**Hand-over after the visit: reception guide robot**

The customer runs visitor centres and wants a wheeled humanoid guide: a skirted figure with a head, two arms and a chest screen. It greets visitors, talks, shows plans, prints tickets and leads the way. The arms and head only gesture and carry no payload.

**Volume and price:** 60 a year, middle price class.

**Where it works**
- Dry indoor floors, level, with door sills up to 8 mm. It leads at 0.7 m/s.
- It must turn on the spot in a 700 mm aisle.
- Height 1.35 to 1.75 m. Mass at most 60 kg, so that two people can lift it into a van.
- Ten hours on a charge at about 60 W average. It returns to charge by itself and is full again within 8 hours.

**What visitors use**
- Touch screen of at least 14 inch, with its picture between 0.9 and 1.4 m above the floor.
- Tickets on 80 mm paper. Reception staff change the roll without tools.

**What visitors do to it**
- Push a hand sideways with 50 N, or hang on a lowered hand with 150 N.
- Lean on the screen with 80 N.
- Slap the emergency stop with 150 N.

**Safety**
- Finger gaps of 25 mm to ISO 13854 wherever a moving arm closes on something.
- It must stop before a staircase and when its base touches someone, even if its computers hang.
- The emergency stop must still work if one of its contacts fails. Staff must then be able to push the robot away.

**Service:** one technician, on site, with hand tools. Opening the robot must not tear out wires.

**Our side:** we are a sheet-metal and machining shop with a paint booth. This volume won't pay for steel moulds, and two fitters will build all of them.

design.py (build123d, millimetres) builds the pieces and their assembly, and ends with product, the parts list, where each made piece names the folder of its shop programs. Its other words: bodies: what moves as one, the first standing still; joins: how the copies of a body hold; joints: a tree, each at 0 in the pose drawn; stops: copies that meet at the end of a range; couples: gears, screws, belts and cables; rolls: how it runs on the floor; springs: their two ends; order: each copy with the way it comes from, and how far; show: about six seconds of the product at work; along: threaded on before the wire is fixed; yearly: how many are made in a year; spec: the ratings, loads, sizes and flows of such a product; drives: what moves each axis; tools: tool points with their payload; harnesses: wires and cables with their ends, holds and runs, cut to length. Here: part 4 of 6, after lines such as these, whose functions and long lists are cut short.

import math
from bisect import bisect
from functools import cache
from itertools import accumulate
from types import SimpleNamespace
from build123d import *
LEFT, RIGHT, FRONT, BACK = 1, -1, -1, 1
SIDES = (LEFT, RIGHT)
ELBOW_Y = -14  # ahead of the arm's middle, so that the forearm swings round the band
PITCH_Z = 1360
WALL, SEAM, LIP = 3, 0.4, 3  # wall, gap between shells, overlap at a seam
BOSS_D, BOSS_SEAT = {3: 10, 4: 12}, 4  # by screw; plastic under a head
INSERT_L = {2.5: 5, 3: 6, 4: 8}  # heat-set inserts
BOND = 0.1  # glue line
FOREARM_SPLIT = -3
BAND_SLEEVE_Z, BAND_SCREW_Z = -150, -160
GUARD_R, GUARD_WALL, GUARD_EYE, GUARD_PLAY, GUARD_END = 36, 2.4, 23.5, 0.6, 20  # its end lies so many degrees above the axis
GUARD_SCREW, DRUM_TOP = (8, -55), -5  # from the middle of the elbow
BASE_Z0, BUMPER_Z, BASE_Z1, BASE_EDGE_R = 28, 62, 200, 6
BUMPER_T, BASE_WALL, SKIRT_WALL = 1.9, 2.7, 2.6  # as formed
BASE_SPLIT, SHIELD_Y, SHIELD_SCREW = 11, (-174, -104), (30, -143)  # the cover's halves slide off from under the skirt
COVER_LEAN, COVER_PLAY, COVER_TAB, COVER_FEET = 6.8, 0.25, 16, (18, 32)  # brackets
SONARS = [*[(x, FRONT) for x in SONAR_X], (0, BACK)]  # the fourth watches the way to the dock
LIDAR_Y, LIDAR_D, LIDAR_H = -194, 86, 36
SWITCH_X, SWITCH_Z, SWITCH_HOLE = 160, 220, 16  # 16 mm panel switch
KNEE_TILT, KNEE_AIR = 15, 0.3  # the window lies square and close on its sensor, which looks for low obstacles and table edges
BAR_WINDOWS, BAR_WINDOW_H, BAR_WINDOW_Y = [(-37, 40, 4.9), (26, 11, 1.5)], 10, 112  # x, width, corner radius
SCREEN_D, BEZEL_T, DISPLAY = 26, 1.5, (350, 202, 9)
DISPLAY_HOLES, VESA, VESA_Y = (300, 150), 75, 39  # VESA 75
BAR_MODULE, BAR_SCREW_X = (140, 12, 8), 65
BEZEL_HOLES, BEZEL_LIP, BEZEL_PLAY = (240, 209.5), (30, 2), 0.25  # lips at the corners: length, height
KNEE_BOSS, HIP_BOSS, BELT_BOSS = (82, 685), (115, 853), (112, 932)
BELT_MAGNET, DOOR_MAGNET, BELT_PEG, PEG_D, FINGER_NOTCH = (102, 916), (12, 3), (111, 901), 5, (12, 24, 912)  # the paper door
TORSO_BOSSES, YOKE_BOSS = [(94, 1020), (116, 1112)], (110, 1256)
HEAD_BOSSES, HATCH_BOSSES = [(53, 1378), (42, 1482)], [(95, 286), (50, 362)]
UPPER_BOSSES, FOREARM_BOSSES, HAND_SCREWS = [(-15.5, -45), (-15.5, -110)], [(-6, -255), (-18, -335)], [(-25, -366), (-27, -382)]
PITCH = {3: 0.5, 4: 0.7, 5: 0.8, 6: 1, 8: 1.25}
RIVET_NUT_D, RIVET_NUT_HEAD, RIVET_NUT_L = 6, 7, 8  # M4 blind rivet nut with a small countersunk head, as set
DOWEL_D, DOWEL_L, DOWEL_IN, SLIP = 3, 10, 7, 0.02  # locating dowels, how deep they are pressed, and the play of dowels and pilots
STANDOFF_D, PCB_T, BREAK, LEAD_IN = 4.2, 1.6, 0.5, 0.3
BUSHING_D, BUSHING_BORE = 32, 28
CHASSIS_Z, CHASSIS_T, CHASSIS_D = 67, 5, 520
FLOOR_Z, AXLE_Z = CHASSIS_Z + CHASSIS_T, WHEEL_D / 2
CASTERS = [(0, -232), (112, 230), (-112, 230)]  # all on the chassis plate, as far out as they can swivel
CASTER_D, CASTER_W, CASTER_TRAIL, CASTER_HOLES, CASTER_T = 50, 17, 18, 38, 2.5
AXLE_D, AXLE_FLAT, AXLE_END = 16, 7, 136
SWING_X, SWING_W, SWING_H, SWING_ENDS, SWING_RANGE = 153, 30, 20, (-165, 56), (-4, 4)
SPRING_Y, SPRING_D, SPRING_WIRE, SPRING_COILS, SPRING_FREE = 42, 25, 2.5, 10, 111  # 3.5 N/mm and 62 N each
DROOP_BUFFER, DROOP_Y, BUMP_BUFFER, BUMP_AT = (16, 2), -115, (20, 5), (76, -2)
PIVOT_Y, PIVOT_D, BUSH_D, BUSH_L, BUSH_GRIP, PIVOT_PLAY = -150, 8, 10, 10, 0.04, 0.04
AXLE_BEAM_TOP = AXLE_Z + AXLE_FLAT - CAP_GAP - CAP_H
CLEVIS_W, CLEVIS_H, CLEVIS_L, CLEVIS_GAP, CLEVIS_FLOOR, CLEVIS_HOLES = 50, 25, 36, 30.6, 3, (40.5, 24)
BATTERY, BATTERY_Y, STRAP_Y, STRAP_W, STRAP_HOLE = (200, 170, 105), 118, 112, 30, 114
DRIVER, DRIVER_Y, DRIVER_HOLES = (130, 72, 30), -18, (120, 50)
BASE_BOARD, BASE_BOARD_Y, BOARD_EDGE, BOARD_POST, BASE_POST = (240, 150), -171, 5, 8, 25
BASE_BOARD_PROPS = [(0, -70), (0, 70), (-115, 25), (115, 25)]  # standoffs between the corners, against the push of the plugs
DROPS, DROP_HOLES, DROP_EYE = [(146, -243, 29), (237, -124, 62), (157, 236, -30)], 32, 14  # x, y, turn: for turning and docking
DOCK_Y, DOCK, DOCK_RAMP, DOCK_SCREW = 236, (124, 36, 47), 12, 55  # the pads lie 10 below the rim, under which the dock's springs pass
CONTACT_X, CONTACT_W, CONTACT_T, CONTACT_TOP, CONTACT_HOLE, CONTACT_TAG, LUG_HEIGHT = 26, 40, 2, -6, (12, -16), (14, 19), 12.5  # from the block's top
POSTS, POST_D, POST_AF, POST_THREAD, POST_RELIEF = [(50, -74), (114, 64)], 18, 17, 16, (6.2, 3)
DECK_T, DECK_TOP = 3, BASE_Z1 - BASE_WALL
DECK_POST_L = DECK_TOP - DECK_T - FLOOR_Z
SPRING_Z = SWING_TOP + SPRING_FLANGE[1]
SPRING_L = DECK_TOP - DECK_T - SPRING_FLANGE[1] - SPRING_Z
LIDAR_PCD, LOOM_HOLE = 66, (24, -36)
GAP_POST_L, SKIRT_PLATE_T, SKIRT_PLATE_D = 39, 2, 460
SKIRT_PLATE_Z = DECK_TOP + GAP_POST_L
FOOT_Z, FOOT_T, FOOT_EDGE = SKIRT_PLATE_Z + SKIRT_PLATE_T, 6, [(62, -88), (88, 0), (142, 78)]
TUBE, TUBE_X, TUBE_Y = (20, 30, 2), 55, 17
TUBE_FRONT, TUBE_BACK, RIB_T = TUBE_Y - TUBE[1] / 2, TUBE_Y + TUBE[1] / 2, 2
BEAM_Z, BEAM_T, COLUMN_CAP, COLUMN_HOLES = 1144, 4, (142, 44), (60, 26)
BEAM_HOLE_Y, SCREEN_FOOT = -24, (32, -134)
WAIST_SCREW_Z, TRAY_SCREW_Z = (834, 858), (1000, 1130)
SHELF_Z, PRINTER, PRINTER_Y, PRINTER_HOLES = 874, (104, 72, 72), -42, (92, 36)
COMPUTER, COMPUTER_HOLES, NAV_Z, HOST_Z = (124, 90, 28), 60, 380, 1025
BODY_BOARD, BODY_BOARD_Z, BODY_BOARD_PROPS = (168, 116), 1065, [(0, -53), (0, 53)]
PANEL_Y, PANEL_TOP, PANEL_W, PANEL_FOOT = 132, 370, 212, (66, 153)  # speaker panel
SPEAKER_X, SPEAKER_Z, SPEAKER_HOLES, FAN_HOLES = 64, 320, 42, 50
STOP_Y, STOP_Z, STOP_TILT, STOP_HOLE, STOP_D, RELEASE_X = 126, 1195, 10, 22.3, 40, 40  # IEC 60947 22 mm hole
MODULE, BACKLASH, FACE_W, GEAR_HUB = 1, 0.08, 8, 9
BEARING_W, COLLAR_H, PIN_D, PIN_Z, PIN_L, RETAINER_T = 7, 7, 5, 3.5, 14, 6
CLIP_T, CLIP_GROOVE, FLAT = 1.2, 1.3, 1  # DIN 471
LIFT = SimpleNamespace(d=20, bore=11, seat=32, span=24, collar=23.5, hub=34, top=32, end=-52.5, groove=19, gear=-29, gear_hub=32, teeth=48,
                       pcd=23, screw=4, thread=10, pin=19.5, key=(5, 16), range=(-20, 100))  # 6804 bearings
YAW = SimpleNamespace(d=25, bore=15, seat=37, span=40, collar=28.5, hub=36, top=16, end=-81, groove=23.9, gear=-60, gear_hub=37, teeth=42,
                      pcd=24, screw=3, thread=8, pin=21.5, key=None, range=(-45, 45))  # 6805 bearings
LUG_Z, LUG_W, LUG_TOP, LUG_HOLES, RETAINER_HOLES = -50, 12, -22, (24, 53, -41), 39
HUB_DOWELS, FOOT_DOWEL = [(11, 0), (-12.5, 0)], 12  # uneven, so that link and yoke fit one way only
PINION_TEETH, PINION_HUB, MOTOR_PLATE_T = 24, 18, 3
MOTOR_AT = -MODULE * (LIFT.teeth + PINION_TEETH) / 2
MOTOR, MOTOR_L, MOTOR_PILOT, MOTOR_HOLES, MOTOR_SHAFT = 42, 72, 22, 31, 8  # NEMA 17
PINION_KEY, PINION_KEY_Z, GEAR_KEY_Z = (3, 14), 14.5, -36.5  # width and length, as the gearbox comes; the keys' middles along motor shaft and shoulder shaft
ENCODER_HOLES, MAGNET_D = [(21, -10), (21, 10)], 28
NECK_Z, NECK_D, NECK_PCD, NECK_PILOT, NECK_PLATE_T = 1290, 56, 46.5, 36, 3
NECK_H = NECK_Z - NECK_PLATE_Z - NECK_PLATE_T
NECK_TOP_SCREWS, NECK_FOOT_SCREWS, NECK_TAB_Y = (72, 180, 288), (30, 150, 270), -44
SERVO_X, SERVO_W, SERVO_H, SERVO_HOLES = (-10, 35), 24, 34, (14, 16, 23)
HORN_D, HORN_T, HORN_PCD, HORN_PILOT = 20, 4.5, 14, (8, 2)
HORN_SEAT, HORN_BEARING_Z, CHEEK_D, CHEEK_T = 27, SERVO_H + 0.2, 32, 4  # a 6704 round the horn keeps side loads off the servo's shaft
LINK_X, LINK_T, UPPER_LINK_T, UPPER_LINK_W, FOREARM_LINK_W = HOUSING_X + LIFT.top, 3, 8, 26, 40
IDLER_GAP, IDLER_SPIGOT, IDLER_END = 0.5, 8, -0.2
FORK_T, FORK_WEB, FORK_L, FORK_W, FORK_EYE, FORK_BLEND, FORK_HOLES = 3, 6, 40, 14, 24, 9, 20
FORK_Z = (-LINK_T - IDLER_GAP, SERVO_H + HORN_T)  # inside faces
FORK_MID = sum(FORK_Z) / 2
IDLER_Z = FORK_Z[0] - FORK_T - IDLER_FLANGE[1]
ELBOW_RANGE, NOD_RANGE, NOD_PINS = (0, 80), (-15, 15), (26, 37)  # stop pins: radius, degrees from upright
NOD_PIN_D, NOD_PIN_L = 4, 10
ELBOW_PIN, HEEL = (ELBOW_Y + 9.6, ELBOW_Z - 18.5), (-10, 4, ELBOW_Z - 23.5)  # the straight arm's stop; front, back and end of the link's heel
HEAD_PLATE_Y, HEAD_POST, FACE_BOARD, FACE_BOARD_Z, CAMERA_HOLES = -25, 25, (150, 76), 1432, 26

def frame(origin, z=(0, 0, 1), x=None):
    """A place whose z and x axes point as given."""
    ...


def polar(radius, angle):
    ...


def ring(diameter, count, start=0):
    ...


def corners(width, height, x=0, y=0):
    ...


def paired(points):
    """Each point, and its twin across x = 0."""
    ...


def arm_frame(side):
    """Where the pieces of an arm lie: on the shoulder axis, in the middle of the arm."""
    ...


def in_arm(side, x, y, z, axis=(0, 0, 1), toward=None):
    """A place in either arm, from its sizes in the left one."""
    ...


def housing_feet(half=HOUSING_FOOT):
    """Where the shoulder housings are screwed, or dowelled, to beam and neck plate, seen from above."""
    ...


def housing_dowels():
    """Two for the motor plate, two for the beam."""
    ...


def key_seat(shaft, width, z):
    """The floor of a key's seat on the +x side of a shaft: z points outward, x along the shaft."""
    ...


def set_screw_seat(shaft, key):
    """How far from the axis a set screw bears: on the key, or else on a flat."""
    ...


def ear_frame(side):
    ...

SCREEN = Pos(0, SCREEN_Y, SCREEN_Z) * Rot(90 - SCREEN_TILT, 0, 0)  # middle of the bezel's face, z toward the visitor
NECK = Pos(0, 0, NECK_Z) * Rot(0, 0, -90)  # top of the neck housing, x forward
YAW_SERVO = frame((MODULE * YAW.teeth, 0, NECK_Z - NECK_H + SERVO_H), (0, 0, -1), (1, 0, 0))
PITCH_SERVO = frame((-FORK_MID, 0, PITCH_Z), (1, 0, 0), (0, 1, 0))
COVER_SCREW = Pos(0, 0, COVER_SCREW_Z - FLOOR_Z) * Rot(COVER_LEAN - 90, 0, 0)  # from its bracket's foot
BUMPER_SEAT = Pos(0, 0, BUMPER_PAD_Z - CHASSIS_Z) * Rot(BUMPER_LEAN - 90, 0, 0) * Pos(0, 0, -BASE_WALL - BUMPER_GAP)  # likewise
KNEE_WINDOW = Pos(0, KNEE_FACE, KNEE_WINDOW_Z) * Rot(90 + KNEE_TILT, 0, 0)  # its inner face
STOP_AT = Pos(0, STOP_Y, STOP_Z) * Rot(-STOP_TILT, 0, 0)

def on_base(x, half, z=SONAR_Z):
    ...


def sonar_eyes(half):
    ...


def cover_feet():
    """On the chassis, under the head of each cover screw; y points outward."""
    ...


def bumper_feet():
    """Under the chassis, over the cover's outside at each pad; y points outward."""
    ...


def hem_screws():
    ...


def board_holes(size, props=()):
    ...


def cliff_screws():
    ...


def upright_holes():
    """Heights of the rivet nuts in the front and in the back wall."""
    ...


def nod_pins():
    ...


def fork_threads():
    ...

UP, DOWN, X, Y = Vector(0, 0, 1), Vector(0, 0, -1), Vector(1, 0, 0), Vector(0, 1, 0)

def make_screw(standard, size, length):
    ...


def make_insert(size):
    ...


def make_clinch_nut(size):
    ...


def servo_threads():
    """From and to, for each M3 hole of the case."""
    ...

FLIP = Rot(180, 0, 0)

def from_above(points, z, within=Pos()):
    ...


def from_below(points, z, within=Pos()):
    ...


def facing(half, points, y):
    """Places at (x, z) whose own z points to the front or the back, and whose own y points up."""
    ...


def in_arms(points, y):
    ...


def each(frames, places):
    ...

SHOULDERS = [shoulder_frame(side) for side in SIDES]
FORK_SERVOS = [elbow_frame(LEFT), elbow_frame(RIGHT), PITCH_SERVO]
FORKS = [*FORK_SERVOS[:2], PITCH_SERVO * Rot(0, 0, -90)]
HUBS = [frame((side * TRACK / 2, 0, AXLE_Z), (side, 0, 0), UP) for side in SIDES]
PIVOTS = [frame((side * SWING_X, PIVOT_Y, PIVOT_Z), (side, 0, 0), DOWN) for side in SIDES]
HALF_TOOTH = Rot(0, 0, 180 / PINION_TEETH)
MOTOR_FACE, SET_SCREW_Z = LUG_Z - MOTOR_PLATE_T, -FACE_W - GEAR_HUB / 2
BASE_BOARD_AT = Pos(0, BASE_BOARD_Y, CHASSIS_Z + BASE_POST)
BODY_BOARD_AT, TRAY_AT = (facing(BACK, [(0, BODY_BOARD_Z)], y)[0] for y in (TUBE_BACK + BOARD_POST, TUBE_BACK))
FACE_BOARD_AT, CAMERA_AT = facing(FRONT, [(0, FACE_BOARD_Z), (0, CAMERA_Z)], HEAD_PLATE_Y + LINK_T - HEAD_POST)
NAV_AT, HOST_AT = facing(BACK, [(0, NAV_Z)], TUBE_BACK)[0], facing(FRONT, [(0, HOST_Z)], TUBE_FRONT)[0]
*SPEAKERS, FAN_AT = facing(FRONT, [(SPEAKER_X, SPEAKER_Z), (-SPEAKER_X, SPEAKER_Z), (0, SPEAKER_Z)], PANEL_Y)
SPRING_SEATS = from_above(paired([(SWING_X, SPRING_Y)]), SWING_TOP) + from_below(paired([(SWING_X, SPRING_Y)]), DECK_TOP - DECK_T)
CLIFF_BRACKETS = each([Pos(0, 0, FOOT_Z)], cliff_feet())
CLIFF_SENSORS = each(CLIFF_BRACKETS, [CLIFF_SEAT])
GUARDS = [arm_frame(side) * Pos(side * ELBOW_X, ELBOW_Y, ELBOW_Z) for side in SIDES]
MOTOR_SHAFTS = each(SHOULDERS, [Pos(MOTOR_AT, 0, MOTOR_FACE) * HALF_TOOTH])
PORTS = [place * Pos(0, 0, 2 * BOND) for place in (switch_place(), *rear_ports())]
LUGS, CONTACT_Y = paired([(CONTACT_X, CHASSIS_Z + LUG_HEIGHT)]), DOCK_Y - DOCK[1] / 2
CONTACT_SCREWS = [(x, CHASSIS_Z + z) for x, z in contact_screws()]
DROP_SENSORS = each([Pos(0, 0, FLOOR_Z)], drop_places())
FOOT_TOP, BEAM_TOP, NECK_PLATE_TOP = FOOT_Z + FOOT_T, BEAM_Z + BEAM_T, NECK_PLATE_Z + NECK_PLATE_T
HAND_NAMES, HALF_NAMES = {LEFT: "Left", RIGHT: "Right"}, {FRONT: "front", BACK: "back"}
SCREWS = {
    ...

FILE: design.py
    "Contact screw": ("ISO7380", 3, 8, facing(FRONT, CONTACT_SCREWS, CONTACT_Y - CONTACT_T)),
    "Terminal screw": ("ISO7380", 4, 6, facing(BACK, LUGS, CONTACT_Y)),
    "Contact block screw": ("ISO4762", 4, 12, from_above(paired([(DOCK_SCREW, DOCK_Y)]), FLOOR_Z)),

    "Deck post screw": ("ISO4762", 8, 20, from_below(paired(POSTS), CHASSIS_Z)),
    "Lidar screw": ("ISO4762", 3, 8, from_below(ring(LIDAR_PCD, 4, 45), DECK_TOP - DECK_T, Pos(0, LIDAR_Y))),
    "Shield screw": ("ISO7380", 3, 6, from_above(paired([SHIELD_SCREW]), BASE_Z1)),
    "Cover bracket screw": ("ISO4762", 4, 8, each(cover_feet(), from_above([(0, -y) for y in COVER_FEET], LINK_T))),
    "Cover screw": ("ISO7380", 5, 10, each(cover_feet(), [COVER_SCREW * Pos(0, 0, BOND / 2)])),
    "Column screw": ("ISO4762", 8, 20, from_above(paired(POSTS), FOOT_TOP)),
    "Computer screw": ("ISO7380", 4, 10, each([NAV_AT, HOST_AT], from_above(corners(2 * TUBE_X, COMPUTER_HOLES), RIB_T))),
    "Panel screw": ("ISO4762", 4, 6, from_above(paired([PANEL_FOOT]), FOOT_Z + RIB_T)),
    "Speaker screw": ("ISO4762", 3, 8, each(SPEAKERS, from_above(corners(SPEAKER_HOLES, SPEAKER_HOLES), 3))),
    "Fan screw": ("ISO4762", 3, 20, from_above(corners(FAN_HOLES, FAN_HOLES), 15, FAN_AT)),
    "Skirt screw": ("ISO7380", 4, 8, [place * Pos(0, 0, BOND) for place in hem_screws()]),
    "Hatch screw": ("ISO4762", 4, 8, facing(BACK, paired(HATCH_BOSSES), PANEL_Y + RIB_T + BOSS_SEAT)),
    "Rib screw": ("ISO7380", 4, 10, facing(FRONT, paired([(TUBE_X, z) for z in (KNEE_BOSS[1], *WAIST_SCREW_Z)]), TUBE_FRONT - RIB_T)),
    "Tray screw": ("ISO7380", 4, 10, facing(BACK, paired([(TUBE_X, z) for z in TRAY_SCREW_Z]), TUBE_BACK + RIB_T)),
    "Body board screw": ("ISO7380", 3, 6, from_above(board_holes(BODY_BOARD, BODY_BOARD_PROPS), PCB_T, BODY_BOARD_AT)),
    "Printer screw": ("ISO4762", 3, 8, from_below(corners(*PRINTER_HOLES, 0, PRINTER_Y), SHELF_Z - RIB_T)),
    "Beam screw": ("ISO7380", 5, 10, from_above(corners(*COLUMN_HOLES, 0, TUBE_Y), BEAM_TOP)),
    "Screen foot screw": ("ISO4762", 5, 10, from_below(paired([SCREEN_FOOT]), BEAM_Z)),
    "Housing screw": ("ISO4762", 5, 12, from_below(housing_feet(), BEAM_Z)),
    "Retainer screw": ("ISO4762", 3, 12, each(SHOULDERS, from_above(corners(RETAINER_HOLES, RETAINER_HOLES), RETAINER_T))),
    "Motor screw": ("ISO4762", 3, 8, each(SHOULDERS, from_above(corners(MOTOR_HOLES, MOTOR_HOLES, MOTOR_AT), LUG_Z))),
    "Motor plate screw": ("ISO4762", 4, 12, each(SHOULDERS, from_below(corners(*LUG_HOLES), MOTOR_FACE))),
    "Encoder screw": ("ISO4762", 3, 6, each(SHOULDERS, from_below(ENCODER_HOLES, MOTOR_FACE - 3))),
    "Gear set screw": ("ISO4026", 4, 6, [at * frame((set_screw_seat(s.d, s.key) + 6, 0, s.gear + SET_SCREW_Z), X) for at, s in zip([*SHOULDERS, NECK], (LIFT, LIFT, YAW))]),
    "Pinion set screw": ("ISO4026", 4, 6, each(SHOULDERS, [Pos(MOTOR_AT, 0, LIFT.gear) * HALF_TOOTH * frame((set_screw_seat(MOTOR_SHAFT, PINION_KEY) + 6, 0, SET_SCREW_Z), X)])),
    "Link screw": ("ISO4762", 4, 16, each(SHOULDERS, from_above(ring(LIFT.pcd, 4, 45), LIFT.top + UPPER_LINK_T))),
    "Servo screw": ("ISO4762", 3, 8, each(FORK_SERVOS, from_below(corners(*SERVO_HOLES), -LINK_T)) + from_above(corners(*SERVO_HOLES), SERVO_H + NECK_PLATE_T, YAW_SERVO)),
    "Horn screw": ("ISO7380", 3, 8, each(FORKS, from_above(ring(HORN_PCD, 4, 45), FORK_Z[1] + FORK_T))),
    "Idler screw": ("ISO7380", 3, 12, each(FORK_SERVOS, from_below([(0, 0)], IDLER_Z))),
    "Cheek screw": ("ISO7380", 3, 8, each(FORK_SERVOS[:2], from_above(corners(*SERVO_HOLES), SERVO_H + CHEEK_T))),
    "Knuckle screw": ("ISO4762", 3, 8, each(FORK_SERVOS[:2], [frame((SERVO_X[0] - BOSS_SEAT, 0, FORK_MID), -X)])),
    "Band screw": ("ISO4762", 3, 10, in_arms([(UPPER_BOSSES[0][0], BAND_SCREW_Z)], UPPER_LINK_W / 2 + BOSS_SEAT)),
    "Guard screw": ("ISO7380", 3, 6, each(GUARDS, facing(BACK, paired([GUARD_SCREW]), FOREARM_SPLIT + LINK_T + WALL - ELBOW_Y))),
    "Fork screw": ("ISO4762", 3, 8, each(FORKS, [frame((x - LINK_T, y, z), -X) for x, y, z in fork_threads()])),
    "Hand screw": ("ISO4762", 3, 8, in_arms(HAND_SCREWS, FOREARM_SPLIT + LINK_T)),
    "Upper arm screw": ("ISO4762", 3, 35, in_arms(UPPER_BOSSES, UPPER_LINK_W / 2 + BOSS_SEAT)),
    "Forearm screw": ("ISO4762", 3, 12, in_arms(FOREARM_BOSSES, FOREARM_SPLIT + LINK_T + BOSS_SEAT)),
    "Neck plate screw": ("ISO4762", 5, 12, from_above(housing_feet(), NECK_PLATE_TOP)),
    "Neck housing screw": ("ISO7380", 4, 12, from_below([polar(NECK_PCD / 2, a) for a in NECK_FOOT_SCREWS], -NECK_H - NECK_PLATE_T, NECK)),
    "Sleeve screw": ("ISO4762", 3, 16, from_above([polar(NECK_PCD / 2, a) for a in NECK_TOP_SCREWS], RETAINER_T + WALL, NECK)),
    "Neck pinion screw": ("ISO4762", 3, 20, from_above(ring(HORN_PCD, 4, 45), SERVO_H - NECK_H - YAW.gear + FACE_W, YAW_SERVO)),
    "Yoke screw": ("ISO4762", 3, 10, from_above(ring(YAW.pcd, 4, 45), YAW.top + LINK_T, NECK)),
    "Face board screw": ("ISO7380", 3, 6, from_above(board_holes(FACE_BOARD), PCB_T, FACE_BOARD_AT) + from_above(paired([(CAMERA_HOLES / 2, 0)]), PCB_T, CAMERA_AT)),
    "Head screw": ("ISO4762", 3, 12, facing(BACK, paired(HEAD_BOSSES), HEAD_PLATE_Y + LINK_T + BOSS_SEAT)),
    "Hip screw": ("ISO4762", 4, 12, facing(BACK, paired([KNEE_BOSS, HIP_BOSS]), RIB_T + BOSS_SEAT)),
    "Belt screw": ("ISO4762", 4, 10, facing(BACK, paired([BELT_BOSS]), RIB_T + BOSS_SEAT)),
    "Torso screw": ("ISO4762", 4, 12, facing(BACK, paired(TORSO_BOSSES), TUBE_BACK + RIB_T + BOSS_SEAT)
                    + facing(BACK, paired([YOKE_BOSS]), NECK_TAB_Y + NECK_PLATE_T + BOSS_SEAT)),
    "Screen screw": ("ISO7380", 4, 8, from_above(corners(VESA, VESA, 0, VESA_Y), WALL - SCREEN_D, SCREEN)),
    "Display screw": ("ISO4762", 3, 8, from_below(corners(*DISPLAY_HOLES), -BEZEL_T - DISPLAY[2] - BOSS_SEAT, SCREEN)),
    "Bezel screw": ("ISO4762", 2.5, 8, from_below(corners(*BEZEL_HOLES), -BEZEL_T - DISPLAY[2] - BOSS_SEAT, SCREEN)),
    "Sensor bar screw": ("ISO7380", 3, 6, from_below(paired([(BAR_SCREW_X, BAR_WINDOW_Y)]), -BEZEL_T - BAR_MODULE[2] - 1, SCREEN)),
}

INSERTS = {
    "Contact block insert": (4, from_above(paired([(DOCK_SCREW, DOCK_Y)]), CHASSIS_Z)),
    "Contact insert": (3, facing(FRONT, CONTACT_SCREWS, CONTACT_Y)),
    "Hand insert": (3, in_arms(HAND_SCREWS, FOREARM_SPLIT)),
    "Upper arm insert": (3, in_arms(UPPER_BOSSES, -UPPER_LINK_W / 2)),
    "Forearm insert": (3, in_arms(FOREARM_BOSSES, FOREARM_SPLIT)),
    "Head insert": (3, facing(BACK, paired(HEAD_BOSSES), HEAD_PLATE_Y)),
    "Hip insert": (4, facing(BACK, paired([KNEE_BOSS, HIP_BOSS]), 0)),
    "Torso insert": (4, facing(BACK, paired(TORSO_BOSSES), TUBE_BACK) + facing(BACK, paired([YOKE_BOSS]), NECK_TAB_Y)),
    "Bezel insert": (3, from_below(paired([(BAR_SCREW_X, BAR_WINDOW_Y)]), -BEZEL_T - INSERT_L[3] - 1, SCREEN)),
    "Rim insert": (2.5, from_below(corners(*BEZEL_HOLES), -BEZEL_T - DISPLAY[2], SCREEN)),
}

CLINCH_NUTS = {
    "Cover nut": (5, each(cover_feet(), [COVER_SCREW * Pos(0, 0, -BASE_WALL - COVER_PLAY - LINK_T) * FLIP])),
    "Skirt plate nut": (4, each(hem_screws(), [Pos(0, 0, -SKIRT_WALL - BOND - SKIRT_PLATE_T) * FLIP]) + from_below(paired([PANEL_FOOT]) + cliff_screws(), SKIRT_PLATE_Z)),
    "Cliff sensor nut": (3, each(CLIFF_SENSORS, from_below(paired([(DROP_HOLES / 2, 0)]), -RIB_T))),
    "Speaker nut": (3, each(SPEAKERS, from_below(corners(SPEAKER_HOLES, SPEAKER_HOLES), -RIB_T)) + from_below(corners(FAN_HOLES, FAN_HOLES), -RIB_T, FAN_AT)),
    "Hatch nut": (4, facing(FRONT, paired(HATCH_BOSSES), PANEL_Y)),
    "Screen nut": (4, from_below(corners(VESA, VESA, 0, VESA_Y), -SCREEN_D - LINK_T, SCREEN)),
    "Screen foot nut": (5, from_above(paired([SCREEN_FOOT]), BEAM_TOP + LINK_T)),
    "Belt nut": (4, facing(FRONT, paired([BELT_BOSS]), 0)),
    "Contact nut": (4, facing(FRONT, LUGS, CONTACT_Y - CONTACT_T)),
}

LIFT_BEARINGS, YAW_BEARINGS = (each(at, [Pos(0, 0, -s.span), Pos(0, 0, -BEARING_W)]) for at, s in ((SHOULDERS, LIFT), ([NECK], YAW)))
IDLERS, HORN_BEARINGS = each(FORK_SERVOS, [Pos(0, 0, IDLER_Z)]), each([*FORK_SERVOS[:2], YAW_SERVO], [Pos(0, 0, HORN_BEARING_Z)])
PLACES = {
    **{name: row[-1] for name, row in (SCREWS | INSERTS | CLINCH_NUTS).items()},
    "Caster plate": from_above(CASTERS, CHASSIS_Z),
    "Caster fork": from_above(CASTERS, CHASSIS_Z),
    "Caster wheel": [frame((x, y + CASTER_TRAIL, CASTER_D / 2), X) for x, y in CASTERS],
    "Hub stator": HUBS,
    "Hub wheel": HUBS,
    "Swing arm": from_above(paired([(SWING_X, 0)]), AXLE_Z + AXLE_FLAT),
    "Axle cap": from_above(paired([(SWING_X, 0)]), AXLE_Z),
    "Pivot block": from_above(paired([(SWING_X, PIVOT_Y)]), FLOOR_Z),
    "Pivot pin": each(PIVOTS, [Pos(0, 0, CLEVIS_W / 2)]),
    "Pivot clip": each(PIVOTS, [Pos(0, 0, -CLEVIS_W / 2 - 0.92)]),
    "Pivot bush": each(PIVOTS, [Pos(0, 0, -SWING_W / 2), Pos(0, 0, SWING_W / 2 - BUSH_L)]),
    "Spring seat": SPRING_SEATS,
    "Wheel spring": from_above(paired([(SWING_X, SPRING_Y)]), SPRING_Z),
    "Droop buffer": from_below(paired([(SWING_X, DROOP_Y)]), FLOOR_Z),
    "Bump buffer": from_below(paired([BUMP_AT]), AXLE_BEAM_TOP),
    "Cliff bracket": CLIFF_BRACKETS,
    "Cliff sensor": CLIFF_SENSORS,
    "Bumper bracket": bumper_feet(),
    "Bumper pad": each(bumper_feet(), [BUMPER_SEAT * FLIP]),
    "Battery": [Pos(0, BATTERY_Y, FLOOR_Z + RIB_T)],
    "Wheel driver": [Pos(0, DRIVER_Y, FLOOR_Z)],
    "Base standoff": from_above(board_holes(BASE_BOARD, BASE_BOARD_PROPS), -BASE_POST, BASE_BOARD_AT),
    "Tray standoff": from_above(board_holes(BODY_BOARD, BODY_BOARD_PROPS), 0, TRAY_AT),
    "Head standoff": from_above(board_holes(FACE_BOARD), -HEAD_POST, FACE_BOARD_AT) + from_above(paired([(CAMERA_HOLES / 2, 0)]), -HEAD_POST, CAMERA_AT),
    "Drop sensor": DROP_SENSORS,
    "Dock contact": from_above(paired([(CONTACT_X, DOCK_Y)]), CHASSIS_Z),
    "Deck post": from_above(paired(POSTS), FLOOR_Z),
    "Gap post": from_above(paired(POSTS), DECK_TOP),
    "Cover bracket": cover_feet(),
    "Deck bushing": from_above(paired([LOOM_HOLE]), DECK_TOP),
    "Foot bushing": from_above(paired([LOOM_HOLE]), FOOT_TOP),
    "Beam bushing": [Pos(0, BEAM_HOLE_Y, BEAM_TOP)],
    "Lidar": [Pos(0, LIDAR_Y, DECK_TOP)],
    "Sonar": [on_base(x, half) for x, half in SONARS],
    "Sonar sleeve": sonar_eyes(FRONT) + sonar_eyes(BACK),
    "Power switch": PORTS[:1],
    "Charging socket": PORTS[1:2],
    "Dock receiver": PORTS[2:],
    "Panel nut": each(PORTS, [Pos(0, 0, -BASE_WALL - 4 * BOND) * FLIP]),
    "Upright": from_above(paired([(TUBE_X, TUBE_Y)]), FOOT_TOP),
    "Rivet nut": [place for side in SIDES for half, heights in upright_holes().items()
                  for place in facing(half, [(side * TUBE_X, z) for z in heights], TUBE_Y + half * TUBE[1] / 2)],
    "Navigation computer": [NAV_AT],
    "Interaction computer": [HOST_AT],
    "Speaker": SPEAKERS,
    "Speaker gasket": each(SPEAKERS, [Pos(0, 0, -RIB_T) * FLIP]),
    "Fan": [FAN_AT],
    "Knee sensor": [KNEE_WINDOW * Pos(0, 0, -KNEE_AIR)],
    "Printer": [Pos(0, PRINTER_Y, SHELF_Z)],
    "Printer lid": [Pos(0, PRINTER_Y, SHELF_Z)],
    "Door magnet": facing(FRONT, paired([BELT_MAGNET]), 0),
    "Stop button": [STOP_AT],
    "Release button": [STOP_AT * Pos(RELEASE_X, 0, 0)],
    "Shoulder housing": SHOULDERS,
    "Shoulder shaft": SHOULDERS,
    "Shoulder bearing outer": LIFT_BEARINGS,
    "Shoulder bearing inner": LIFT_BEARINGS,
    "Shoulder spacer": each(SHOULDERS, [Pos(0, 0, BEARING_W - LIFT.span)]),
    "Shoulder inner spacer": each(SHOULDERS, [Pos(0, 0, BEARING_W - LIFT.span)]),
    "Housing dowel": each(each(SHOULDERS, housing_dowels()), [Pos(0, 0, -DOWEL_IN)]),
    "Hub dowel": [place for at, s in zip([*SHOULDERS, NECK], (LIFT, LIFT, YAW)) for place in from_above(HUB_DOWELS, s.top - DOWEL_IN, at)],
    "Shoulder retainer": [SHOULDERS[0], SHOULDERS[1] * Pos(0, 0, RETAINER_T) * FLIP],
    "Stop pin": [at * frame((s.pin - PIN_L, 0, PIN_Z), X) for at, s in zip([*SHOULDERS, NECK], (LIFT, LIFT, YAW))],
    "Shoulder gear": each(SHOULDERS, [Pos(0, 0, LIFT.gear)]),
    "Shoulder circlip": each(SHOULDERS, [Pos(0, 0, LIFT.gear - FACE_W - GEAR_HUB - (CLIP_GROOVE + CLIP_T) / 2)]),
    "Link bush": each(SHOULDERS, [Pos(0, 0, LIFT.top + UPPER_LINK_T)]),
    "Encoder ring": each(SHOULDERS, [Pos(0, 0, LIFT.end)]),
    "Shoulder encoder": each(SHOULDERS, [Pos(0, 0, MOTOR_FACE)]),
    "Motor plate": each(SHOULDERS, [Pos(0, 0, MOTOR_FACE)]),
    "Shoulder motor": each(SHOULDERS, [Pos(MOTOR_AT, 0, MOTOR_FACE)]),
    "Motor shaft": MOTOR_SHAFTS,
    "Pinion key": each(MOTOR_SHAFTS, [key_seat(MOTOR_SHAFT, PINION_KEY[0], PINION_KEY_Z)]),
    "Gear key": each(SHOULDERS, [key_seat(LIFT.d, LIFT.key[0], GEAR_KEY_Z)]),
    "Elbow guard": GUARDS,
    "Shoulder pinion": each(SHOULDERS, [Pos(MOTOR_AT, 0, LIFT.gear) * HALF_TOOTH]),
    "Servo": [*FORK_SERVOS, YAW_SERVO],
    "Servo horn": [*FORK_SERVOS, YAW_SERVO],
    "Servo fork": FORKS,
    "Idler outer": IDLERS,
    "Idler inner": IDLERS,
    "Idler pin": FORK_SERVOS,
    "Elbow cheek": each(FORK_SERVOS[:2], [Pos(0, 0, SERVO_H)]),
    "Horn bearing outer": HORN_BEARINGS,
    "Horn bearing inner": HORN_BEARINGS,
    "Elbow pin": [in_arm(side, LINK_X - IDLER_GAP - FORK_T, *ELBOW_PIN, (1, 0, 0)) for side in SIDES],
    "Neck bearing outer": YAW_BEARINGS,
    "Neck bearing inner": YAW_BEARINGS,
    "Nod pin": from_above(nod_pins(), -NOD_PIN_L, PITCH_SERVO),
    "Camera": [CAMERA_AT],
    "Ear bezel": [ear_frame(side) for side in SIDES],
    "Ear lens": [ear_frame(side) for side in SIDES],
    "Ear lamp": [ear_frame(side) * Pos(0, 0, -WALL) for side in SIDES],
    "Display": [SCREEN * Pos(0, 0, -BEZEL_T)],
    "Sensor bar": [SCREEN * Pos(0, BAR_WINDOW_Y, -BEZEL_T)],
}


def placed(name, piece):
    return [place * piece for place in PLACES[name]]


def screws(name):
    return placed(name, make_screw(*SCREWS[name][:3]))


def clinch_nuts(name):
    return placed(name, make_clinch_nut(CLINCH_NUTS[name][0]))


def inserts(name):
    return placed(name, make_insert(INSERTS[name][0]))


# ==== Pieces

WHITE, PURPLE, POWDER, BLACK, LIT = "white paint", "#a863d8 paint", "dark grey paint", "black plastic", "#b9f3f8 plastic"
S235, S355, C45, FREE_CUTTING = "mild steel S235", "structural steel S355", "steel C45", "free-cutting steel 11SMnPb30"
AL6061, AL7075, AL5052 = "aluminium 6061-T6", "aluminium 7075-T6", "aluminium 5052-H32"


def both_hands(*names):
    return [f"{hand} {name}" for hand in HAND_NAMES.values() for name in names]


def both_halves(*names):
    return [f"{name} {half}" for name in names for half in HALF_NAMES.values()]


def thread(size, start, end, male=False):
    return {"male": male, "d": size, "pitch": PITCH.get(size, 1), "from": list(start), "to": list(end)}


def m3_holes(points, z0, z1):
    return [thread(3, (x, y, z0), (x, y, z1)) for x, y in points]


def unit(name, grams, finish=BLACK, **more):
    return {"bought": name, "grams": grams, "finish": finish, **more}


MADE = [
    (S235, POWDER, ["Chassis plate", "Battery tray", "Battery strap", "Deck", "Column foot", "Upright", "Column cap", "Knee rib", "Waist bracket",
                    "Speaker panel", "Shoulder beam", "Screen bracket", "Neck plate"]),
    ("spring steel", "steel", ["Wheel spring"]),
    ("acetal (POM)", BLACK, ["Spring seat"]),
    (S235, WHITE, ["Skirt plate"]),
    (S235, "zinc steel", ["Shoulder retainer", "Neck retainer", "Motor plate", "Cover bracket", "Bumper bracket", "Cliff bracket"]),
    (S355, "zinc steel", ["Neck yoke", *both_hands("forearm link")]),
    (FREE_CUTTING, "zinc steel", ["Deck post", "Gap post"]),
    (C45, "blackened steel", ["Pivot pin", "Idler pin", "Shoulder gear", "Shoulder pinion", "Neck pinion"]),
    ("alloy steel 42CrMo4", "blackened steel", ["Shoulder shaft"]),  # from quenched and tempered bar
    (AL6061, "aluminium", ["Swing arm", "Axle cap", "Pivot block", "Shoulder housing", "Shoulder spacer", "Neck housing", "Neck spacer", "Neck spindle", "Neck gear",
                           "Axle beam", "Elbow cheek", "Shoulder inner spacer", "Neck inner spacer", *both_hands("upper link")]),
    (AL7075, "aluminium", ["Servo fork"]),
    (AL5052, "aluminium", ["Board tray", "Head plate"]),
    ("brass C260", "chrome", ["Dock contact"]),
    ("ABS", WHITE, [*both_halves("Base cover"), "Skirt"]),
    ("ABS", PURPLE, both_halves("Bumper")),
    ("PA12", WHITE, [*both_halves("Hips", "Torso", "Head", *both_hands("upper arm", "forearm")), *both_hands("hand"), "Service hatch", "Neck sleeve", "Stop ledge",
                     "Crown", "Ear bezel", "Screen back", "Screen bezel", "Lidar shield"]),
    ("PA12", PURPLE, [*both_halves("Belt"), *both_hands("elbow band", "elbow knuckle"), "Elbow guard", "Knee collar"]),
    ("PA12", BLACK, ["Contact block"]),
    ("resin", LIT, [*both_hands("eye ring"), "Ear lens"]),  # translucent; the colour is that of the lamps behind
    ("resin", "#2b2b2e plastic", both_hands("eye lens")),
    ("acrylic", BLACK, ["Knee window", "Camera window"]),  # smoked sheet that sensor and camera see through; it only looks black
    ("FR4", "green plastic", ["Base board", "Body board", "Face board"]),
]
pieces = {name: {"folder": name.lower().replace(" ", "_"), "material": material, "finish": finish} for material, finish, names in MADE for name in names}
pieces["Gap post"]["threads"] = [thread(8, (0, 0, -3), (0, 0, -POST_THREAD), True), thread(8, (0, 0, GAP_POST_L), (0, 0, GAP_POST_L - POST_THREAD))]
pieces["Deck post"]["threads"] = [thread(8, (0, 0, z), (0, 0, abs(z - POST_THREAD - 2))) for z in (0, DECK_POST_L)]
CASTER = "swivel castor 50 mm, polyurethane, ball race, 35 kg"
HUB = "brushless hub motor wheel 5.5 inch 24 V 100 W, 4.5 N m rated, 12 peak, sealed bearings, Hall sensors, encoder and spring-applied brake 3.5 N m"
STEPPER = "NEMA 17 stepper motor 24 V 1.5 A 0.42 N m with 14:1 planetary gearbox and keyed shaft"
SERVO = "bus servo 12 V 2.7 A, steel gears 300:1, 2 N m rated, 4.5 stall, absolute encoder"
ENCODER = "off-axis magnetic ring encoder 5 V, 14 bit PWM, 20 mm bore"
IDLER, HORN_BEARING = "flanged ball bearing F6701ZZ 12x18x4", "thin ball bearing 6704ZZ 20x27x4"
TICKETS = "front-loading thermal panel printer 80 mm 12 V 2.5 A with cutter"
BOUGHT = {
    **{name: {"bought": f"{standard} M{size}x{length}"} for name, (standard, size, length, _) in SCREWS.items()},
    **{name: {"bought": f"INSERT M{size}x{INSERT_L[size]}"} for name, (size, _) in INSERTS.items()},
    **{name: {"bought": f"CLINCH M{size}"} for name, (size, _) in CLINCH_NUTS.items()},
    **{name: {"bought": standard} for name, standard in {
        "Pivot clip": "DIN6799 6", "Door magnet": "MAGNET {}x{}".format(*DOOR_MAGNET),
        "Droop buffer": "FOOT {}x{}".format(*DROOP_BUFFER), "Bump buffer": "FOOT {}x{}".format(*BUMP_BUFFER),
        "Base standoff": f"STANDOFF M3x{BASE_POST}", "Tray standoff": f"STANDOFF M3x{BOARD_POST}", "Head standoff": f"STANDOFF M3x{HEAD_POST}",
        "Shoulder bearing outer": "BEARING 6804", "Shoulder bearing inner": "BEARING 6804",
        "Neck bearing outer": "BEARING 6805", "Neck bearing inner": "BEARING 6805"}.items()},
    "Caster plate": unit(CASTER, 70, "zinc steel"), "Caster fork": unit(CASTER, 60, "blackened steel"), "Caster wheel": unit(CASTER, 45),
    "Hub stator": unit(HUB, 1550, "steel"), "Hub wheel": unit(HUB, 1400),
    "Pivot bush": unit("wrapped bronze bush 8x10x10", 2, "brass", material="phosphor bronze"),
    "Battery": unit("LiFePO4 battery pack 25.6 V 25 Ah with 40 A protection board and thermistor", 6500, "#2a5db0 plastic"),
    "Wheel driver": unit("two-channel brushless servo driver 20-36 V, 2 x 7.5 A, CAN", 380),
    "Drop sensor": unit("infrared cliff sensor 5 V", 8),
    "Cliff sensor": unit("single-point laser range sensor 5 V 0.35 W, 2 degree beam, 250 Hz, switching output", 8),
    **dict.fromkeys(both_halves("Switching strip"), unit("ribbon switch in self-adhesive foam tape 34 x 2, closes at 10 N, with 8k2 end resistor and lead", 30,
                                                         "black rubber", material="foam")),
    **{name: unit("parallel key DIN 6885 A {0}x{0}x{1}".format(*size), grams, "steel", material=C45)
       for name, size, grams in (("Gear key", LIFT.key, 2.9), ("Pinion key", PINION_KEY, 0.9))},
    **{f"{plate} bushing": unit(f"nylon snap bushing for a {BUSHING_D} mm hole, grip {grip}", 3, material="PA6")
       for plate, grip in (("Deck", DECK_T), ("Foot", FOOT_T), ("Beam", BEAM_T))},
    "Link bush": unit("flanged nylon bush 10x12x7", 0.4, material="PA6"),
    "Battery pad": unit("self-adhesive EPDM foam strip 25 x 5", 3, "black rubber", material="foam"),
    "Bumper pad": unit("self-adhesive EPDM foam pad 36 x 25 x 5", 0.7, "black rubber", material="foam"),
    "Rivet nut": unit("steel blind rivet nut M4, small countersunk head", 1.2, "zinc steel", set=True, threads=[thread(4, (0, 0, 0), (0, 0, -RIVET_NUT_L))]),
    "Stop pin": unit(f"hardened dowel pin ISO 8734 {PIN_D}x{PIN_L}", 2.1, "steel", material="bearing steel 100Cr6"),
    **dict.fromkeys(["Nod pin", "Elbow pin"], unit(f"hardened dowel pin ISO 8734 {NOD_PIN_D}x{NOD_PIN_L}", 1, "steel", material="bearing steel 100Cr6")),
    **dict.fromkeys(["Housing dowel", "Hub dowel"], unit(f"hardened dowel pin ISO 8734 {DOWEL_D}x{DOWEL_L}", 0.6, "steel", material="bearing steel 100Cr6")),
    "Ear lamp": unit("blue LED ring 68 mm, 5 V 0.3 W, with resistors and lead", 5, "white plastic"),
    "Lidar": unit("single-line lidar 905 nm, 270 degrees, 20 m, USB 5 V 2.5 W", 210, threads=m3_holes(ring(LIDAR_PCD, 4, 45), 0, 7)),
    "Sonar": unit("ultrasonic range sensor pair 40 kHz 5 V", 18),
    "Sonar sleeve": unit("rubber grommet 16 mm for a 22 mm hole", 2, "black rubber", material="rubber EPDM"),
    "Power switch": unit("latching push switch 16 mm, 30 V 3 A", 10, threads=[thread(SWITCH_HOLE, (0, 0, 0), (0, 0, -20), True)]),
    "Charging socket": unit("GX16 panel socket, 3 pins, 7 A", 14, "chrome", threads=[thread(SWITCH_HOLE, (0, 0, 0), (0, 0, -14), True)]),
    "Dock receiver": unit("infrared docking receiver 5 V, 16 mm panel mount", 8, threads=[thread(SWITCH_HOLE, (0, 0, 0), (0, 0, -18), True)]),
    **dict.fromkeys(["Panel nut", "Release nut"], unit("panel nut M16x1", 3, "zinc steel", threads=[thread(SWITCH_HOLE, (0, 0, 0), (0, 0, 3))])),
    "Navigation computer": unit("fanless navigation computer 9-36 V 10 W, CAN, Ethernet", 380, "aluminium"),
    "Interaction computer": unit("fanless Android computer 9-36 V 10 W, with amplifier and dual-band aerials", 350, "aluminium"),
    "Speaker": unit("loudspeaker 52 mm 4 ohm 5 W", 95),
    "Speaker gasket": unit("self-adhesive EPDM foam ring 53 x 43 x 5", 0.4, "black rubber", material="foam"),
    "Fan": unit("fan 60 x 15 mm 12 V 1.2 W", 40),
    "Knee sensor": unit("time-of-flight depth sensor, 8 x 8 zones over 60 x 60 degrees, 5 V, 18 mm barrel", 10),
    "Printer": unit(TICKETS, 540, threads=m3_holes(corners(*PRINTER_HOLES), 0, 7)), "Printer lid": unit(TICKETS, 80),
    "Paper roll": unit("thermal paper roll 80 x 60", 170, "white plastic", prop=True),
    "Stop button": unit("emergency stop switch 22 mm, 40 mm mushroom, twist release, 2 NC, 30 V 2 A", 40, "#d0201a plastic",
                        threads=[thread(22, (0, 0, 0), (0, 0, -26), True)]),
    "Stop nut": unit("panel nut M22x1", 4, threads=[thread(22, (0, 0, 0), (0, 0, 4))]),
    "Release button": unit("momentary push switch 16 mm, 30 V 3 A", 10, threads=[thread(SWITCH_HOLE, (0, 0, 0), (0, 0, -20), True)]),
    "Shoulder circlip": unit("circlip DIN 471 20x1.2", 1.5, "blackened steel", material="spring steel"),
    "Neck circlip": unit("circlip DIN 471 25x1.2", 2, "blackened steel", material="spring steel"),
    "Encoder ring": unit(ENCODER, 8), "Shoulder encoder": unit(ENCODER, 4),
    "Shoulder motor": unit(STEPPER, 520, "blackened steel", threads=m3_holes(corners(MOTOR_HOLES, MOTOR_HOLES), 0, -6)),
    "Motor shaft": unit(STEPPER, 14, "steel"),
    "Servo": unit(SERVO, 72, threads=[thread(3, *hole) for hole in servo_threads()]),
    "Servo horn": unit(SERVO, 6, "aluminium", threads=m3_holes(ring(HORN_PCD, 4, 45), SERVO_H + HORN_T, SERVO_H - 3.6)),
    "Idler outer": unit(IDLER, 2.2, "steel"), "Idler inner": unit(IDLER, 1.2, "steel"),
    "Horn bearing outer": unit(HORN_BEARING, 3.8, "steel"), "Horn bearing inner": unit(HORN_BEARING, 2, "steel"),
    "Camera": unit("USB camera module 2 megapixels 5 V", 12),
    "Display": unit("15.6 inch touch display module, USB-C 8 W, with USB hub", 950, "#4a24d0 plastic",
                    threads=m3_holes(corners(*DISPLAY_HOLES), -DISPLAY[2], 5 - DISPLAY[2])),
    "Sensor bar": unit("camera and microphone array module, USB 5 V", 25),
}


def copies(*names, share=(0, 1)):
    """The copies of these pieces; share (k, n) gives the k-th of n equal lots of each."""
    k, lots = share
    counts = {name: len(PLACES.get(name, [None])) // lots for name in names}
    return [f"{name}-{k * count + i + 1}" for name, count in counts.items() for i in range(count)]

def point(place, *at):
    return list((place * Pos(*at)).position) if at else list(place.position)


def heading(place, way=UP):
    return list((place * Pos(way)).position - place.position)


# ==== Bodies, joints and drives

def hinge(name, on, moves, at, axis, **more):
    return {"name": name, "type": "hinge", "on": on, "moves": moves, "at": list(at), "axis": list(axis), **more}


def servo_side(k):
    return copies("Servo", "Servo screw", share=(k, 4)) + copies("Idler inner", "Idler pin", "Idler screw", share=(k, 3))


def fork_side(k):
    return copies("Servo horn", share=(k, 4)) + copies("Servo fork", "Idler outer", "Horn screw", "Fork screw", share=(k, 3))


# The controller limits each servo to its rated torque, so that an elbow or the chin stalls on a finger, and stops a shoulder whose encoder lags.
# It backs only to dock, at 0.15 m/s. A cliff sensor, a drop sensor or the bumper makes the chassis controller brake, without the computers.
bodies = {"frame": ["Chassis plate-1"],
          "axle": copies("Swing arm", "Axle cap", "Axle screw", "Hub stator", "Pivot bush", "Axle beam", "Axle beam screw", "Bump buffer", "Lower seat screw")
          + copies("Spring seat", share=(0, 2))}
joints = [hinge("suspension", "frame", "axle", point(PIVOTS[0]), X, range=SWING_RANGE, holds_by="load")]  # a level floor keeps it at 0
stops = [{"joint": "suspension", "at": end, "between": pair}
         for end, pair in zip(SWING_RANGE, (["Swing arm-1", "Droop buffer-1"], ["Bump buffer-1", "Chassis plate-1"]))]
springs = [{"copy": f"Wheel spring-{n}", "from": ["axle", point(place)], "to": ["frame", point(place, 0, 0, SPRING_L)]}
           for n, place in enumerate(PLACES["Wheel spring"], 1)]
drives, couples = [], []
for k, side in enumerate(SIDES):
    hand, name, n, lot = HAND_NAMES[side], HAND_NAMES[side].lower(), k + 1, (k, 2)
    forward = heading(SHOULDERS[k], UP * -side)
    bodies[f"{name} wheel"] = [f"Hub wheel-{n}"]
    bodies[f"{name} upper arm"] = (
        copies("Shoulder shaft", "Shoulder bearing inner", "Shoulder gear", "Shoulder circlip", "Encoder ring", "Link screw", "Knuckle screw", "Band screw",
               "Link bush", "Upper arm screw", "Upper arm insert", "Shoulder inner spacer", "Elbow cheek", "Cheek screw", "Elbow pin", "Gear key", share=lot)
        + copies("Stop pin", "Gear set screw", "Hub dowel", "Horn bearing outer", share=(k, 3)) + servo_side(k)
        + copies(f"{hand} upper link", f"{hand} elbow band", f"{hand} elbow knuckle", *both_halves(f"{hand} upper arm")))
    bodies[f"{name} pinion"] = copies("Motor shaft", "Shoulder pinion", "Pinion set screw", "Pinion key", share=lot)
    bodies[f"{name} forearm"] = (fork_side(k) + copies("Hand screw", "Hand insert", "Forearm screw", "Forearm insert", "Elbow guard", "Guard screw", share=lot)
                                 + [f"Horn bearing inner-{n}"] + copies(f"{hand} forearm link", f"{hand} hand", *both_halves(f"{hand} forearm")))
    joints += [hinge(f"{name} wheel", "axle", f"{name} wheel", point(HUBS[k]), X),
               hinge(f"{name} shoulder", "frame", f"{name} upper arm", point(SHOULDERS[k]), forward, range=LIFT.range),
               hinge(f"{name} pinion", "frame", f"{name} pinion", point(SHOULDERS[k], MOTOR_AT, 0, MOTOR_FACE), forward),
               hinge(f"{name} elbow", f"{name} upper arm", f"{name} forearm", point(FORKS[k], 0, 0, FORK_MID), forward, range=ELBOW_RANGE)]
    couples.append({"follows": f"{name} pinion", "drive": f"{name} shoulder", "ratio": -LIFT.teeth / PINION_TEETH,
                    "between": [f"Shoulder pinion-{n}", f"Shoulder gear-{n}"]})
    drives += [{"joint": f"{name} wheel", "by": [f"Hub stator-{n}", f"Hub wheel-{n}"], "rated": 4.5, "peak": 12, "speed": 575, "brake": True},
               {"joint": f"{name} shoulder", "by": [f"Shoulder motor-{n}", f"Motor shaft-{n}"], "rated": 5, "peak": 8, "speed": 45},
               {"joint": f"{name} elbow", "by": [f"Servo-{n}", f"Servo horn-{n}"], "rated": 2, "peak": 4.5, "speed": 60}]
for n, (x, y) in enumerate(CASTERS, 1):
    bodies[f"caster fork {n}"], bodies[f"caster wheel {n}"] = [f"Caster fork-{n}"], [f"Caster wheel-{n}"]
    joints += [hinge(f"caster swivel {n}", "frame", f"caster fork {n}", (x, y, CHASSIS_Z - 10), UP),
               hinge(f"caster wheel {n}", f"caster fork {n}", f"caster wheel {n}", point(PLACES["Caster wheel"][n - 1]), X)]
FACE_PIECES = copies("Crown", "Camera window", "Ear bezel", "Ear lens", "Ear lamp", *both_hands("eye ring", "eye lens"))
bodies["neck"] = (copies("Neck spindle", "Neck bearing inner", "Neck inner spacer", "Neck gear", "Neck circlip", "Neck yoke", "Yoke screw", "Nod pin")
                  + copies("Stop pin", "Gear set screw", "Hub dowel", share=(2, 3)) + servo_side(2))
bodies["neck pinion"] = ["Servo horn-4", "Horn bearing inner-3"] + copies("Neck pinion", "Neck pinion screw")
bodies["head"] = fork_side(2) + FACE_PIECES + copies("Head plate", "Head standoff", "Face board", "Face board screw", "Camera", "Head screw", "Head insert", *both_halves("Head"))
joints += [hinge("head yaw", "frame", "neck", point(NECK), UP, range=YAW.range),
           hinge("neck pinion", "frame", "neck pinion", point(YAW_SERVO, 0, 0, SERVO_H), UP),
           hinge("head pitch", "neck", "head", (0, 0, PITCH_Z), X, range=NOD_RANGE)]
couples.append({"follows": "neck pinion", "drive": "head yaw", "ratio": -1, "between": ["Neck pinion-1", "Neck gear-1"]})
drives += [{"joint": "head yaw", "by": ["Servo-4", "Servo horn-4"], "rated": 1, "peak": 3, "speed": 60},
           {"joint": "head pitch", "by": ["Servo-3", "Servo horn-3"], "rated": 1.5, "peak": 4.5, "speed": 40}]


def joined(name, hosts, how):
    """Each copy of a piece with its host; the copies are shared evenly among the hosts."""
    mine = copies(name)
    return [[copy, hosts[i * len(hosts) // len(mine)], how] for i, copy in enumerate(mine)]


# The shaft bearings are push fits and need no join: shoulder, spacer and retainer hold their outer rings; collar, inner spacer, gear and circlip their inner ones
joins = [
    *joined("Upright", ["Column foot-1"], "weld"), *joined("Upright", ["Column cap-1"], "weld"),  # MIG fillets, in a jig
    *joined("Rivet nut", copies("Upright"), "stake"),  # pulled up blind; only its far half has thread
    *joined("Pivot bush", copies("Swing arm"), "press"), *joined("Idler outer", copies("Servo fork"), "press"),
    *joined("Stop pin", copies("Shoulder shaft", "Neck spindle"), "press"), *joined("Nod pin", ["Neck yoke-1"], "press"),
    *joined("Hub dowel", copies("Shoulder shaft", "Neck spindle"), "press"), *joined("Housing dowel", copies("Shoulder housing"), "press"),
    *joined("Elbow pin", copies(*both_hands("upper link")), "press"), *joined("Idler inner", copies("Idler pin"), "press"),
    *joined("Horn bearing outer", copies("Elbow cheek", "Neck plate"), "press"),
    *joined("Pivot clip", copies("Pivot pin"), "snap"), *joined("Shoulder circlip", copies("Shoulder shaft"), "snap"), *joined("Neck circlip", ["Neck spindle-1"], "snap"),
    *joined("Deck bushing", ["Deck-1"], "snap"), *joined("Foot bushing", ["Column foot-1"], "snap"), *joined("Beam bushing", ["Shoulder beam-1"], "snap"),
    *joined("Sonar sleeve", [f"Base cover {HALF_NAMES[half]}-1" for _, half in SONARS], "snap"), *joined("Sonar sleeve", copies("Sonar"), "press"),
    # Clinched: the sheet flows into an undercut and a knurl of each standoff and nut
    *joined("Base standoff", ["Chassis plate-1"], "press"), *joined("Tray standoff", ["Board tray-1"], "press"), *joined("Head standoff", ["Head plate-1"], "press"),
    *joined("Cover nut", copies("Cover bracket"), "press"), *joined("Skirt plate nut", ["Skirt plate-1"], "press"), *joined("Screen nut", ["Screen bracket-1"], "press"),
    *joined("Speaker nut", ["Speaker panel-1"], "press"), *joined("Hatch nut", ["Speaker panel-1"], "press"), *joined("Cliff sensor nut", copies("Cliff bracket"), "press"),
    *joined("Screen foot nut", ["Screen bracket-1"], "press"), *joined("Belt nut", ["Waist bracket-1"], "press"), *joined("Contact nut", copies("Dock contact"), "press"),
    # Set with heat: the nylon melts into each insert's knurls
    *joined("Contact block insert", ["Contact block-1"], "press"), *joined("Bezel insert", ["Screen bezel-1"], "press"),
    *joined("Contact insert", ["Contact block-1"], "press"), *joined("Rim insert", ["Screen bezel-1"], "press"),
    *joined("Hand insert", copies(*both_hands("hand")), "press"), *joined("Head insert", ["Head front-1"], "press"),
    *joined("Upper arm insert", copies(*both_hands("upper arm front")), "press"), *joined("Forearm insert", copies(*both_hands("forearm front")), "press"),
    *joined("Hip insert", ["Hips front-1"], "press"), *joined("Torso insert", ["Torso front-1"], "press"),
    # Retaining compound
    *joined("Encoder ring", copies("Shoulder shaft"), "glue"),
    # Silicone, which lets go when the unit is changed
    ["Knee sensor-1", "Knee collar-1", "glue"], *joined("Ear lamp", copies("Ear bezel"), "glue"),
    # Acrylic adhesive, on faces that are masked from the paint
    ["Knee collar-1", "Skirt-1", "glue"], ["Knee window-1", "Knee collar-1", "glue"], ["Crown-1", "Head front-1", "glue"], ["Camera window-1", "Crown-1", "glue"],
    *joined("Ear bezel", ["Head front-1"], "glue"), *joined("Ear lens", copies("Ear bezel"), "glue"), ["Stop ledge-1", "Torso back-1", "glue"],
    *[[f"{hand} eye ring-1", other, "glue"] for hand in HAND_NAMES.values() for other in ("Head front-1", f"{hand} eye lens-1")],
    *joined("Door magnet", ["Belt front-1"], "glue"), *joined("Door magnet", ["Waist bracket-1"], "magnet"),
    # Self-adhesive
    ["Battery pad-1", "Battery strap-1", "glue"], *joined("Bumper pad", copies("Bumper bracket"), "glue"), *joined("Speaker gasket", ["Speaker panel-1"], "glue"),
    *joined("Droop buffer", ["Chassis plate-1"], "glue"), *joined("Bump buffer", ["Axle beam-1"], "glue"),
    *[[f"Switching strip {half}-1", f"{other} {half}-1", "glue"] for half in HALF_NAMES.values() for other in ("Base cover", "Bumper")],
    ["Paper roll-1", "Printer-1", "rests"], ["Printer lid-1", "Printer-1", "snap"],
]


# ==== Order of assembly

def put(what, way=None, travel=40):
    """One step; a plain piece name stands for all its copies."""
    names = [what] if isinstance(what, str) else what
    names = [copy for name in names for copy in ([name] if name[0] == "@" or name[-1].isdigit() else copies(name))]
    return {"put": names} if way is None else {"put": names, "from": list(way), "travel": travel}


def drive_in(name, share=(0, 1), travel=30, way=UP):
    """Steps that bring copies in along their own axes."""
    steps = {}
    for copy in copies(name, share=share):
        place = PLACES[name][int(copy.rpartition("-")[2]) - 1]
        steps.setdefault(tuple(round(v, 6) + 0 for v in heading(place, way)), []).append(copy)
    return [put(names, along, travel) for along, names in steps.items()]


def aside(name, *steps):
    return {"group": name, "steps": list(steps)}


def wheel_steps(k):
    lot, n, out = (k, 2), k + 1, X * SIDES[k]
    return [aside(f"wheel unit {n}", put(f"Swing arm-{n}"), put(f"Pivot bush-{2 * n - 1}", -out), put(f"Pivot bush-{2 * n}", out),
                  put([f"Hub stator-{n}", f"Hub wheel-{n}"], DOWN, 110), put(f"Axle cap-{n}", DOWN, 80), *drive_in("Axle screw", lot, 50),
                  put(f"Spring seat-{n}", UP), *drive_in("Lower seat screw", lot)),
            put(f"@wheel unit {n}", UP, 120), put(f"Pivot pin-{n}", out, 60), put(f"Pivot clip-{n}", UP)]


def horn_bearing(n, way):
    return put([f"Horn bearing outer-{n}", f"Horn bearing inner-{n}"], way)


def fork_steps(k):
    """A servo, and the fork with its bearings, on a link that is already there."""
    n, out, free = k + 1, Vector(heading(FORKS[k])), heading(arm_frame(SIDES[k]), -Y) if k < 2 else UP
    elbow = [put(f"Elbow pin-{n}", -out), aside(f"cheek {n}", put(f"Elbow cheek-{n}"), horn_bearing(n, out)), put(f"@cheek {n}", out),
             *drive_in("Cheek screw", (k, 2)), put(f"{HAND_NAMES[SIDES[k]]} elbow knuckle", DOWN), *drive_in("Knuckle screw", (k, 2))] if k < 2 else []
    return [put([f"Servo-{n}", f"Servo horn-{n}"], out), *drive_in("Servo screw", (k, 4)), *elbow, put(f"Servo fork-{n}", free, 60),
            aside(f"idler {n}", put(f"Idler pin-{n}"), put([f"Idler outer-{n}", f"Idler inner-{n}"], out)), put(f"@idler {n}", -out, 15),
            *drive_in("Idler screw", (k, 3)), *drive_in("Horn screw", (k, 3))]


def bearing_steps(joint, n, out):
    def rings(i):
        return put([f"{joint} bearing outer-{i}", f"{joint} bearing inner-{i}"], out, 60)

    return [rings(2 * n - 1), put([f"{joint} spacer-{n}", f"{joint} inner spacer-{n}"], out, 60), rings(2 * n), put(f"{joint} retainer-{n}", out)]


def arm_steps(k):
    lot, n, hand = (k, 2), k + 1, HAND_NAMES[SIDES[k]]
    out, ahead = Vector(heading(SHOULDERS[k])), Vector(heading(arm_frame(SIDES[k]), -Y))
    return [aside(f"shaft {n}", put(f"Shoulder shaft-{n}"), put(f"Stop pin-{n}", UP), *drive_in("Hub dowel", (k, 3))),
            aside(f"motor {n}", put(f"Motor plate-{n}"), put([f"Shoulder motor-{n}", f"Motor shaft-{n}"], -out), *drive_in("Motor screw", lot),
                  *drive_in("Pinion key", lot, 10), put(f"Shoulder pinion-{n}", out), *drive_in("Pinion set screw", lot),
                  put(f"Shoulder encoder-{n}", -out), *drive_in("Encoder screw", lot)),
            aside(f"hand {n}", put(f"{hand} hand"), *drive_in("Hand insert", lot)),
            aside(f"limb {n}", put(f"{hand} upper link"), *drive_in("Link bush", lot), *fork_steps(k),
                  put(f"{hand} forearm link", DOWN), *drive_in("Fork screw", (k, 3)), put(f"Elbow guard-{n}", -ahead), *drive_in("Guard screw", lot),
                  {"put": [f"{hand} elbow band-1"], "path": [list(ahead * -GUARD_PLAY), [0, 0, 30], list(ahead * -80)]}, *drive_in("Band screw", lot),
                  put(f"@hand {n}", ahead), *drive_in("Hand screw", lot)),
            aside(f"arm {n}", put(f"Shoulder housing-{n}"), *drive_in("Housing dowel", lot),
                  *bearing_steps("Shoulder", n, out), *drive_in("Retainer screw", lot), put(f"@shaft {n}", out, 70),
                  *drive_in("Gear key", lot), put(f"Shoulder gear-{n}", -out), *drive_in("Gear set screw", (k, 3)),
                  put(f"Shoulder circlip-{n}", -out), put(f"Encoder ring-{n}", -out),
                  put(f"@motor {n}", -out), *drive_in("Motor plate screw", lot, 90), put(f"@limb {n}", out), *drive_in("Link screw", lot)),
            put(f"@arm {n}", UP, 100)]


def sonar_steps(k):
    return drive_in("Sonar sleeve", (k, len(SONARS))) + drive_in("Sonar", (k, len(SONARS)), way=DOWN)


def shell_steps(name, insert, screw, lot=(0, 1), back=Y, travel=160, more=()):
    return [aside(name.lower(), put(f"{name} front"), *drive_in(insert, lot), *more),
            put(f"@{name.lower()}", -Vector(back), travel), put(f"{name} back", back, travel), *drive_in(screw, lot, travel)]


# The base cover's halves bare battery, board and wheels; the hatch serves all in the skirt, which itself passes only over the bare column
order = [
    put("Chassis plate"), put("Base standoff", DOWN),
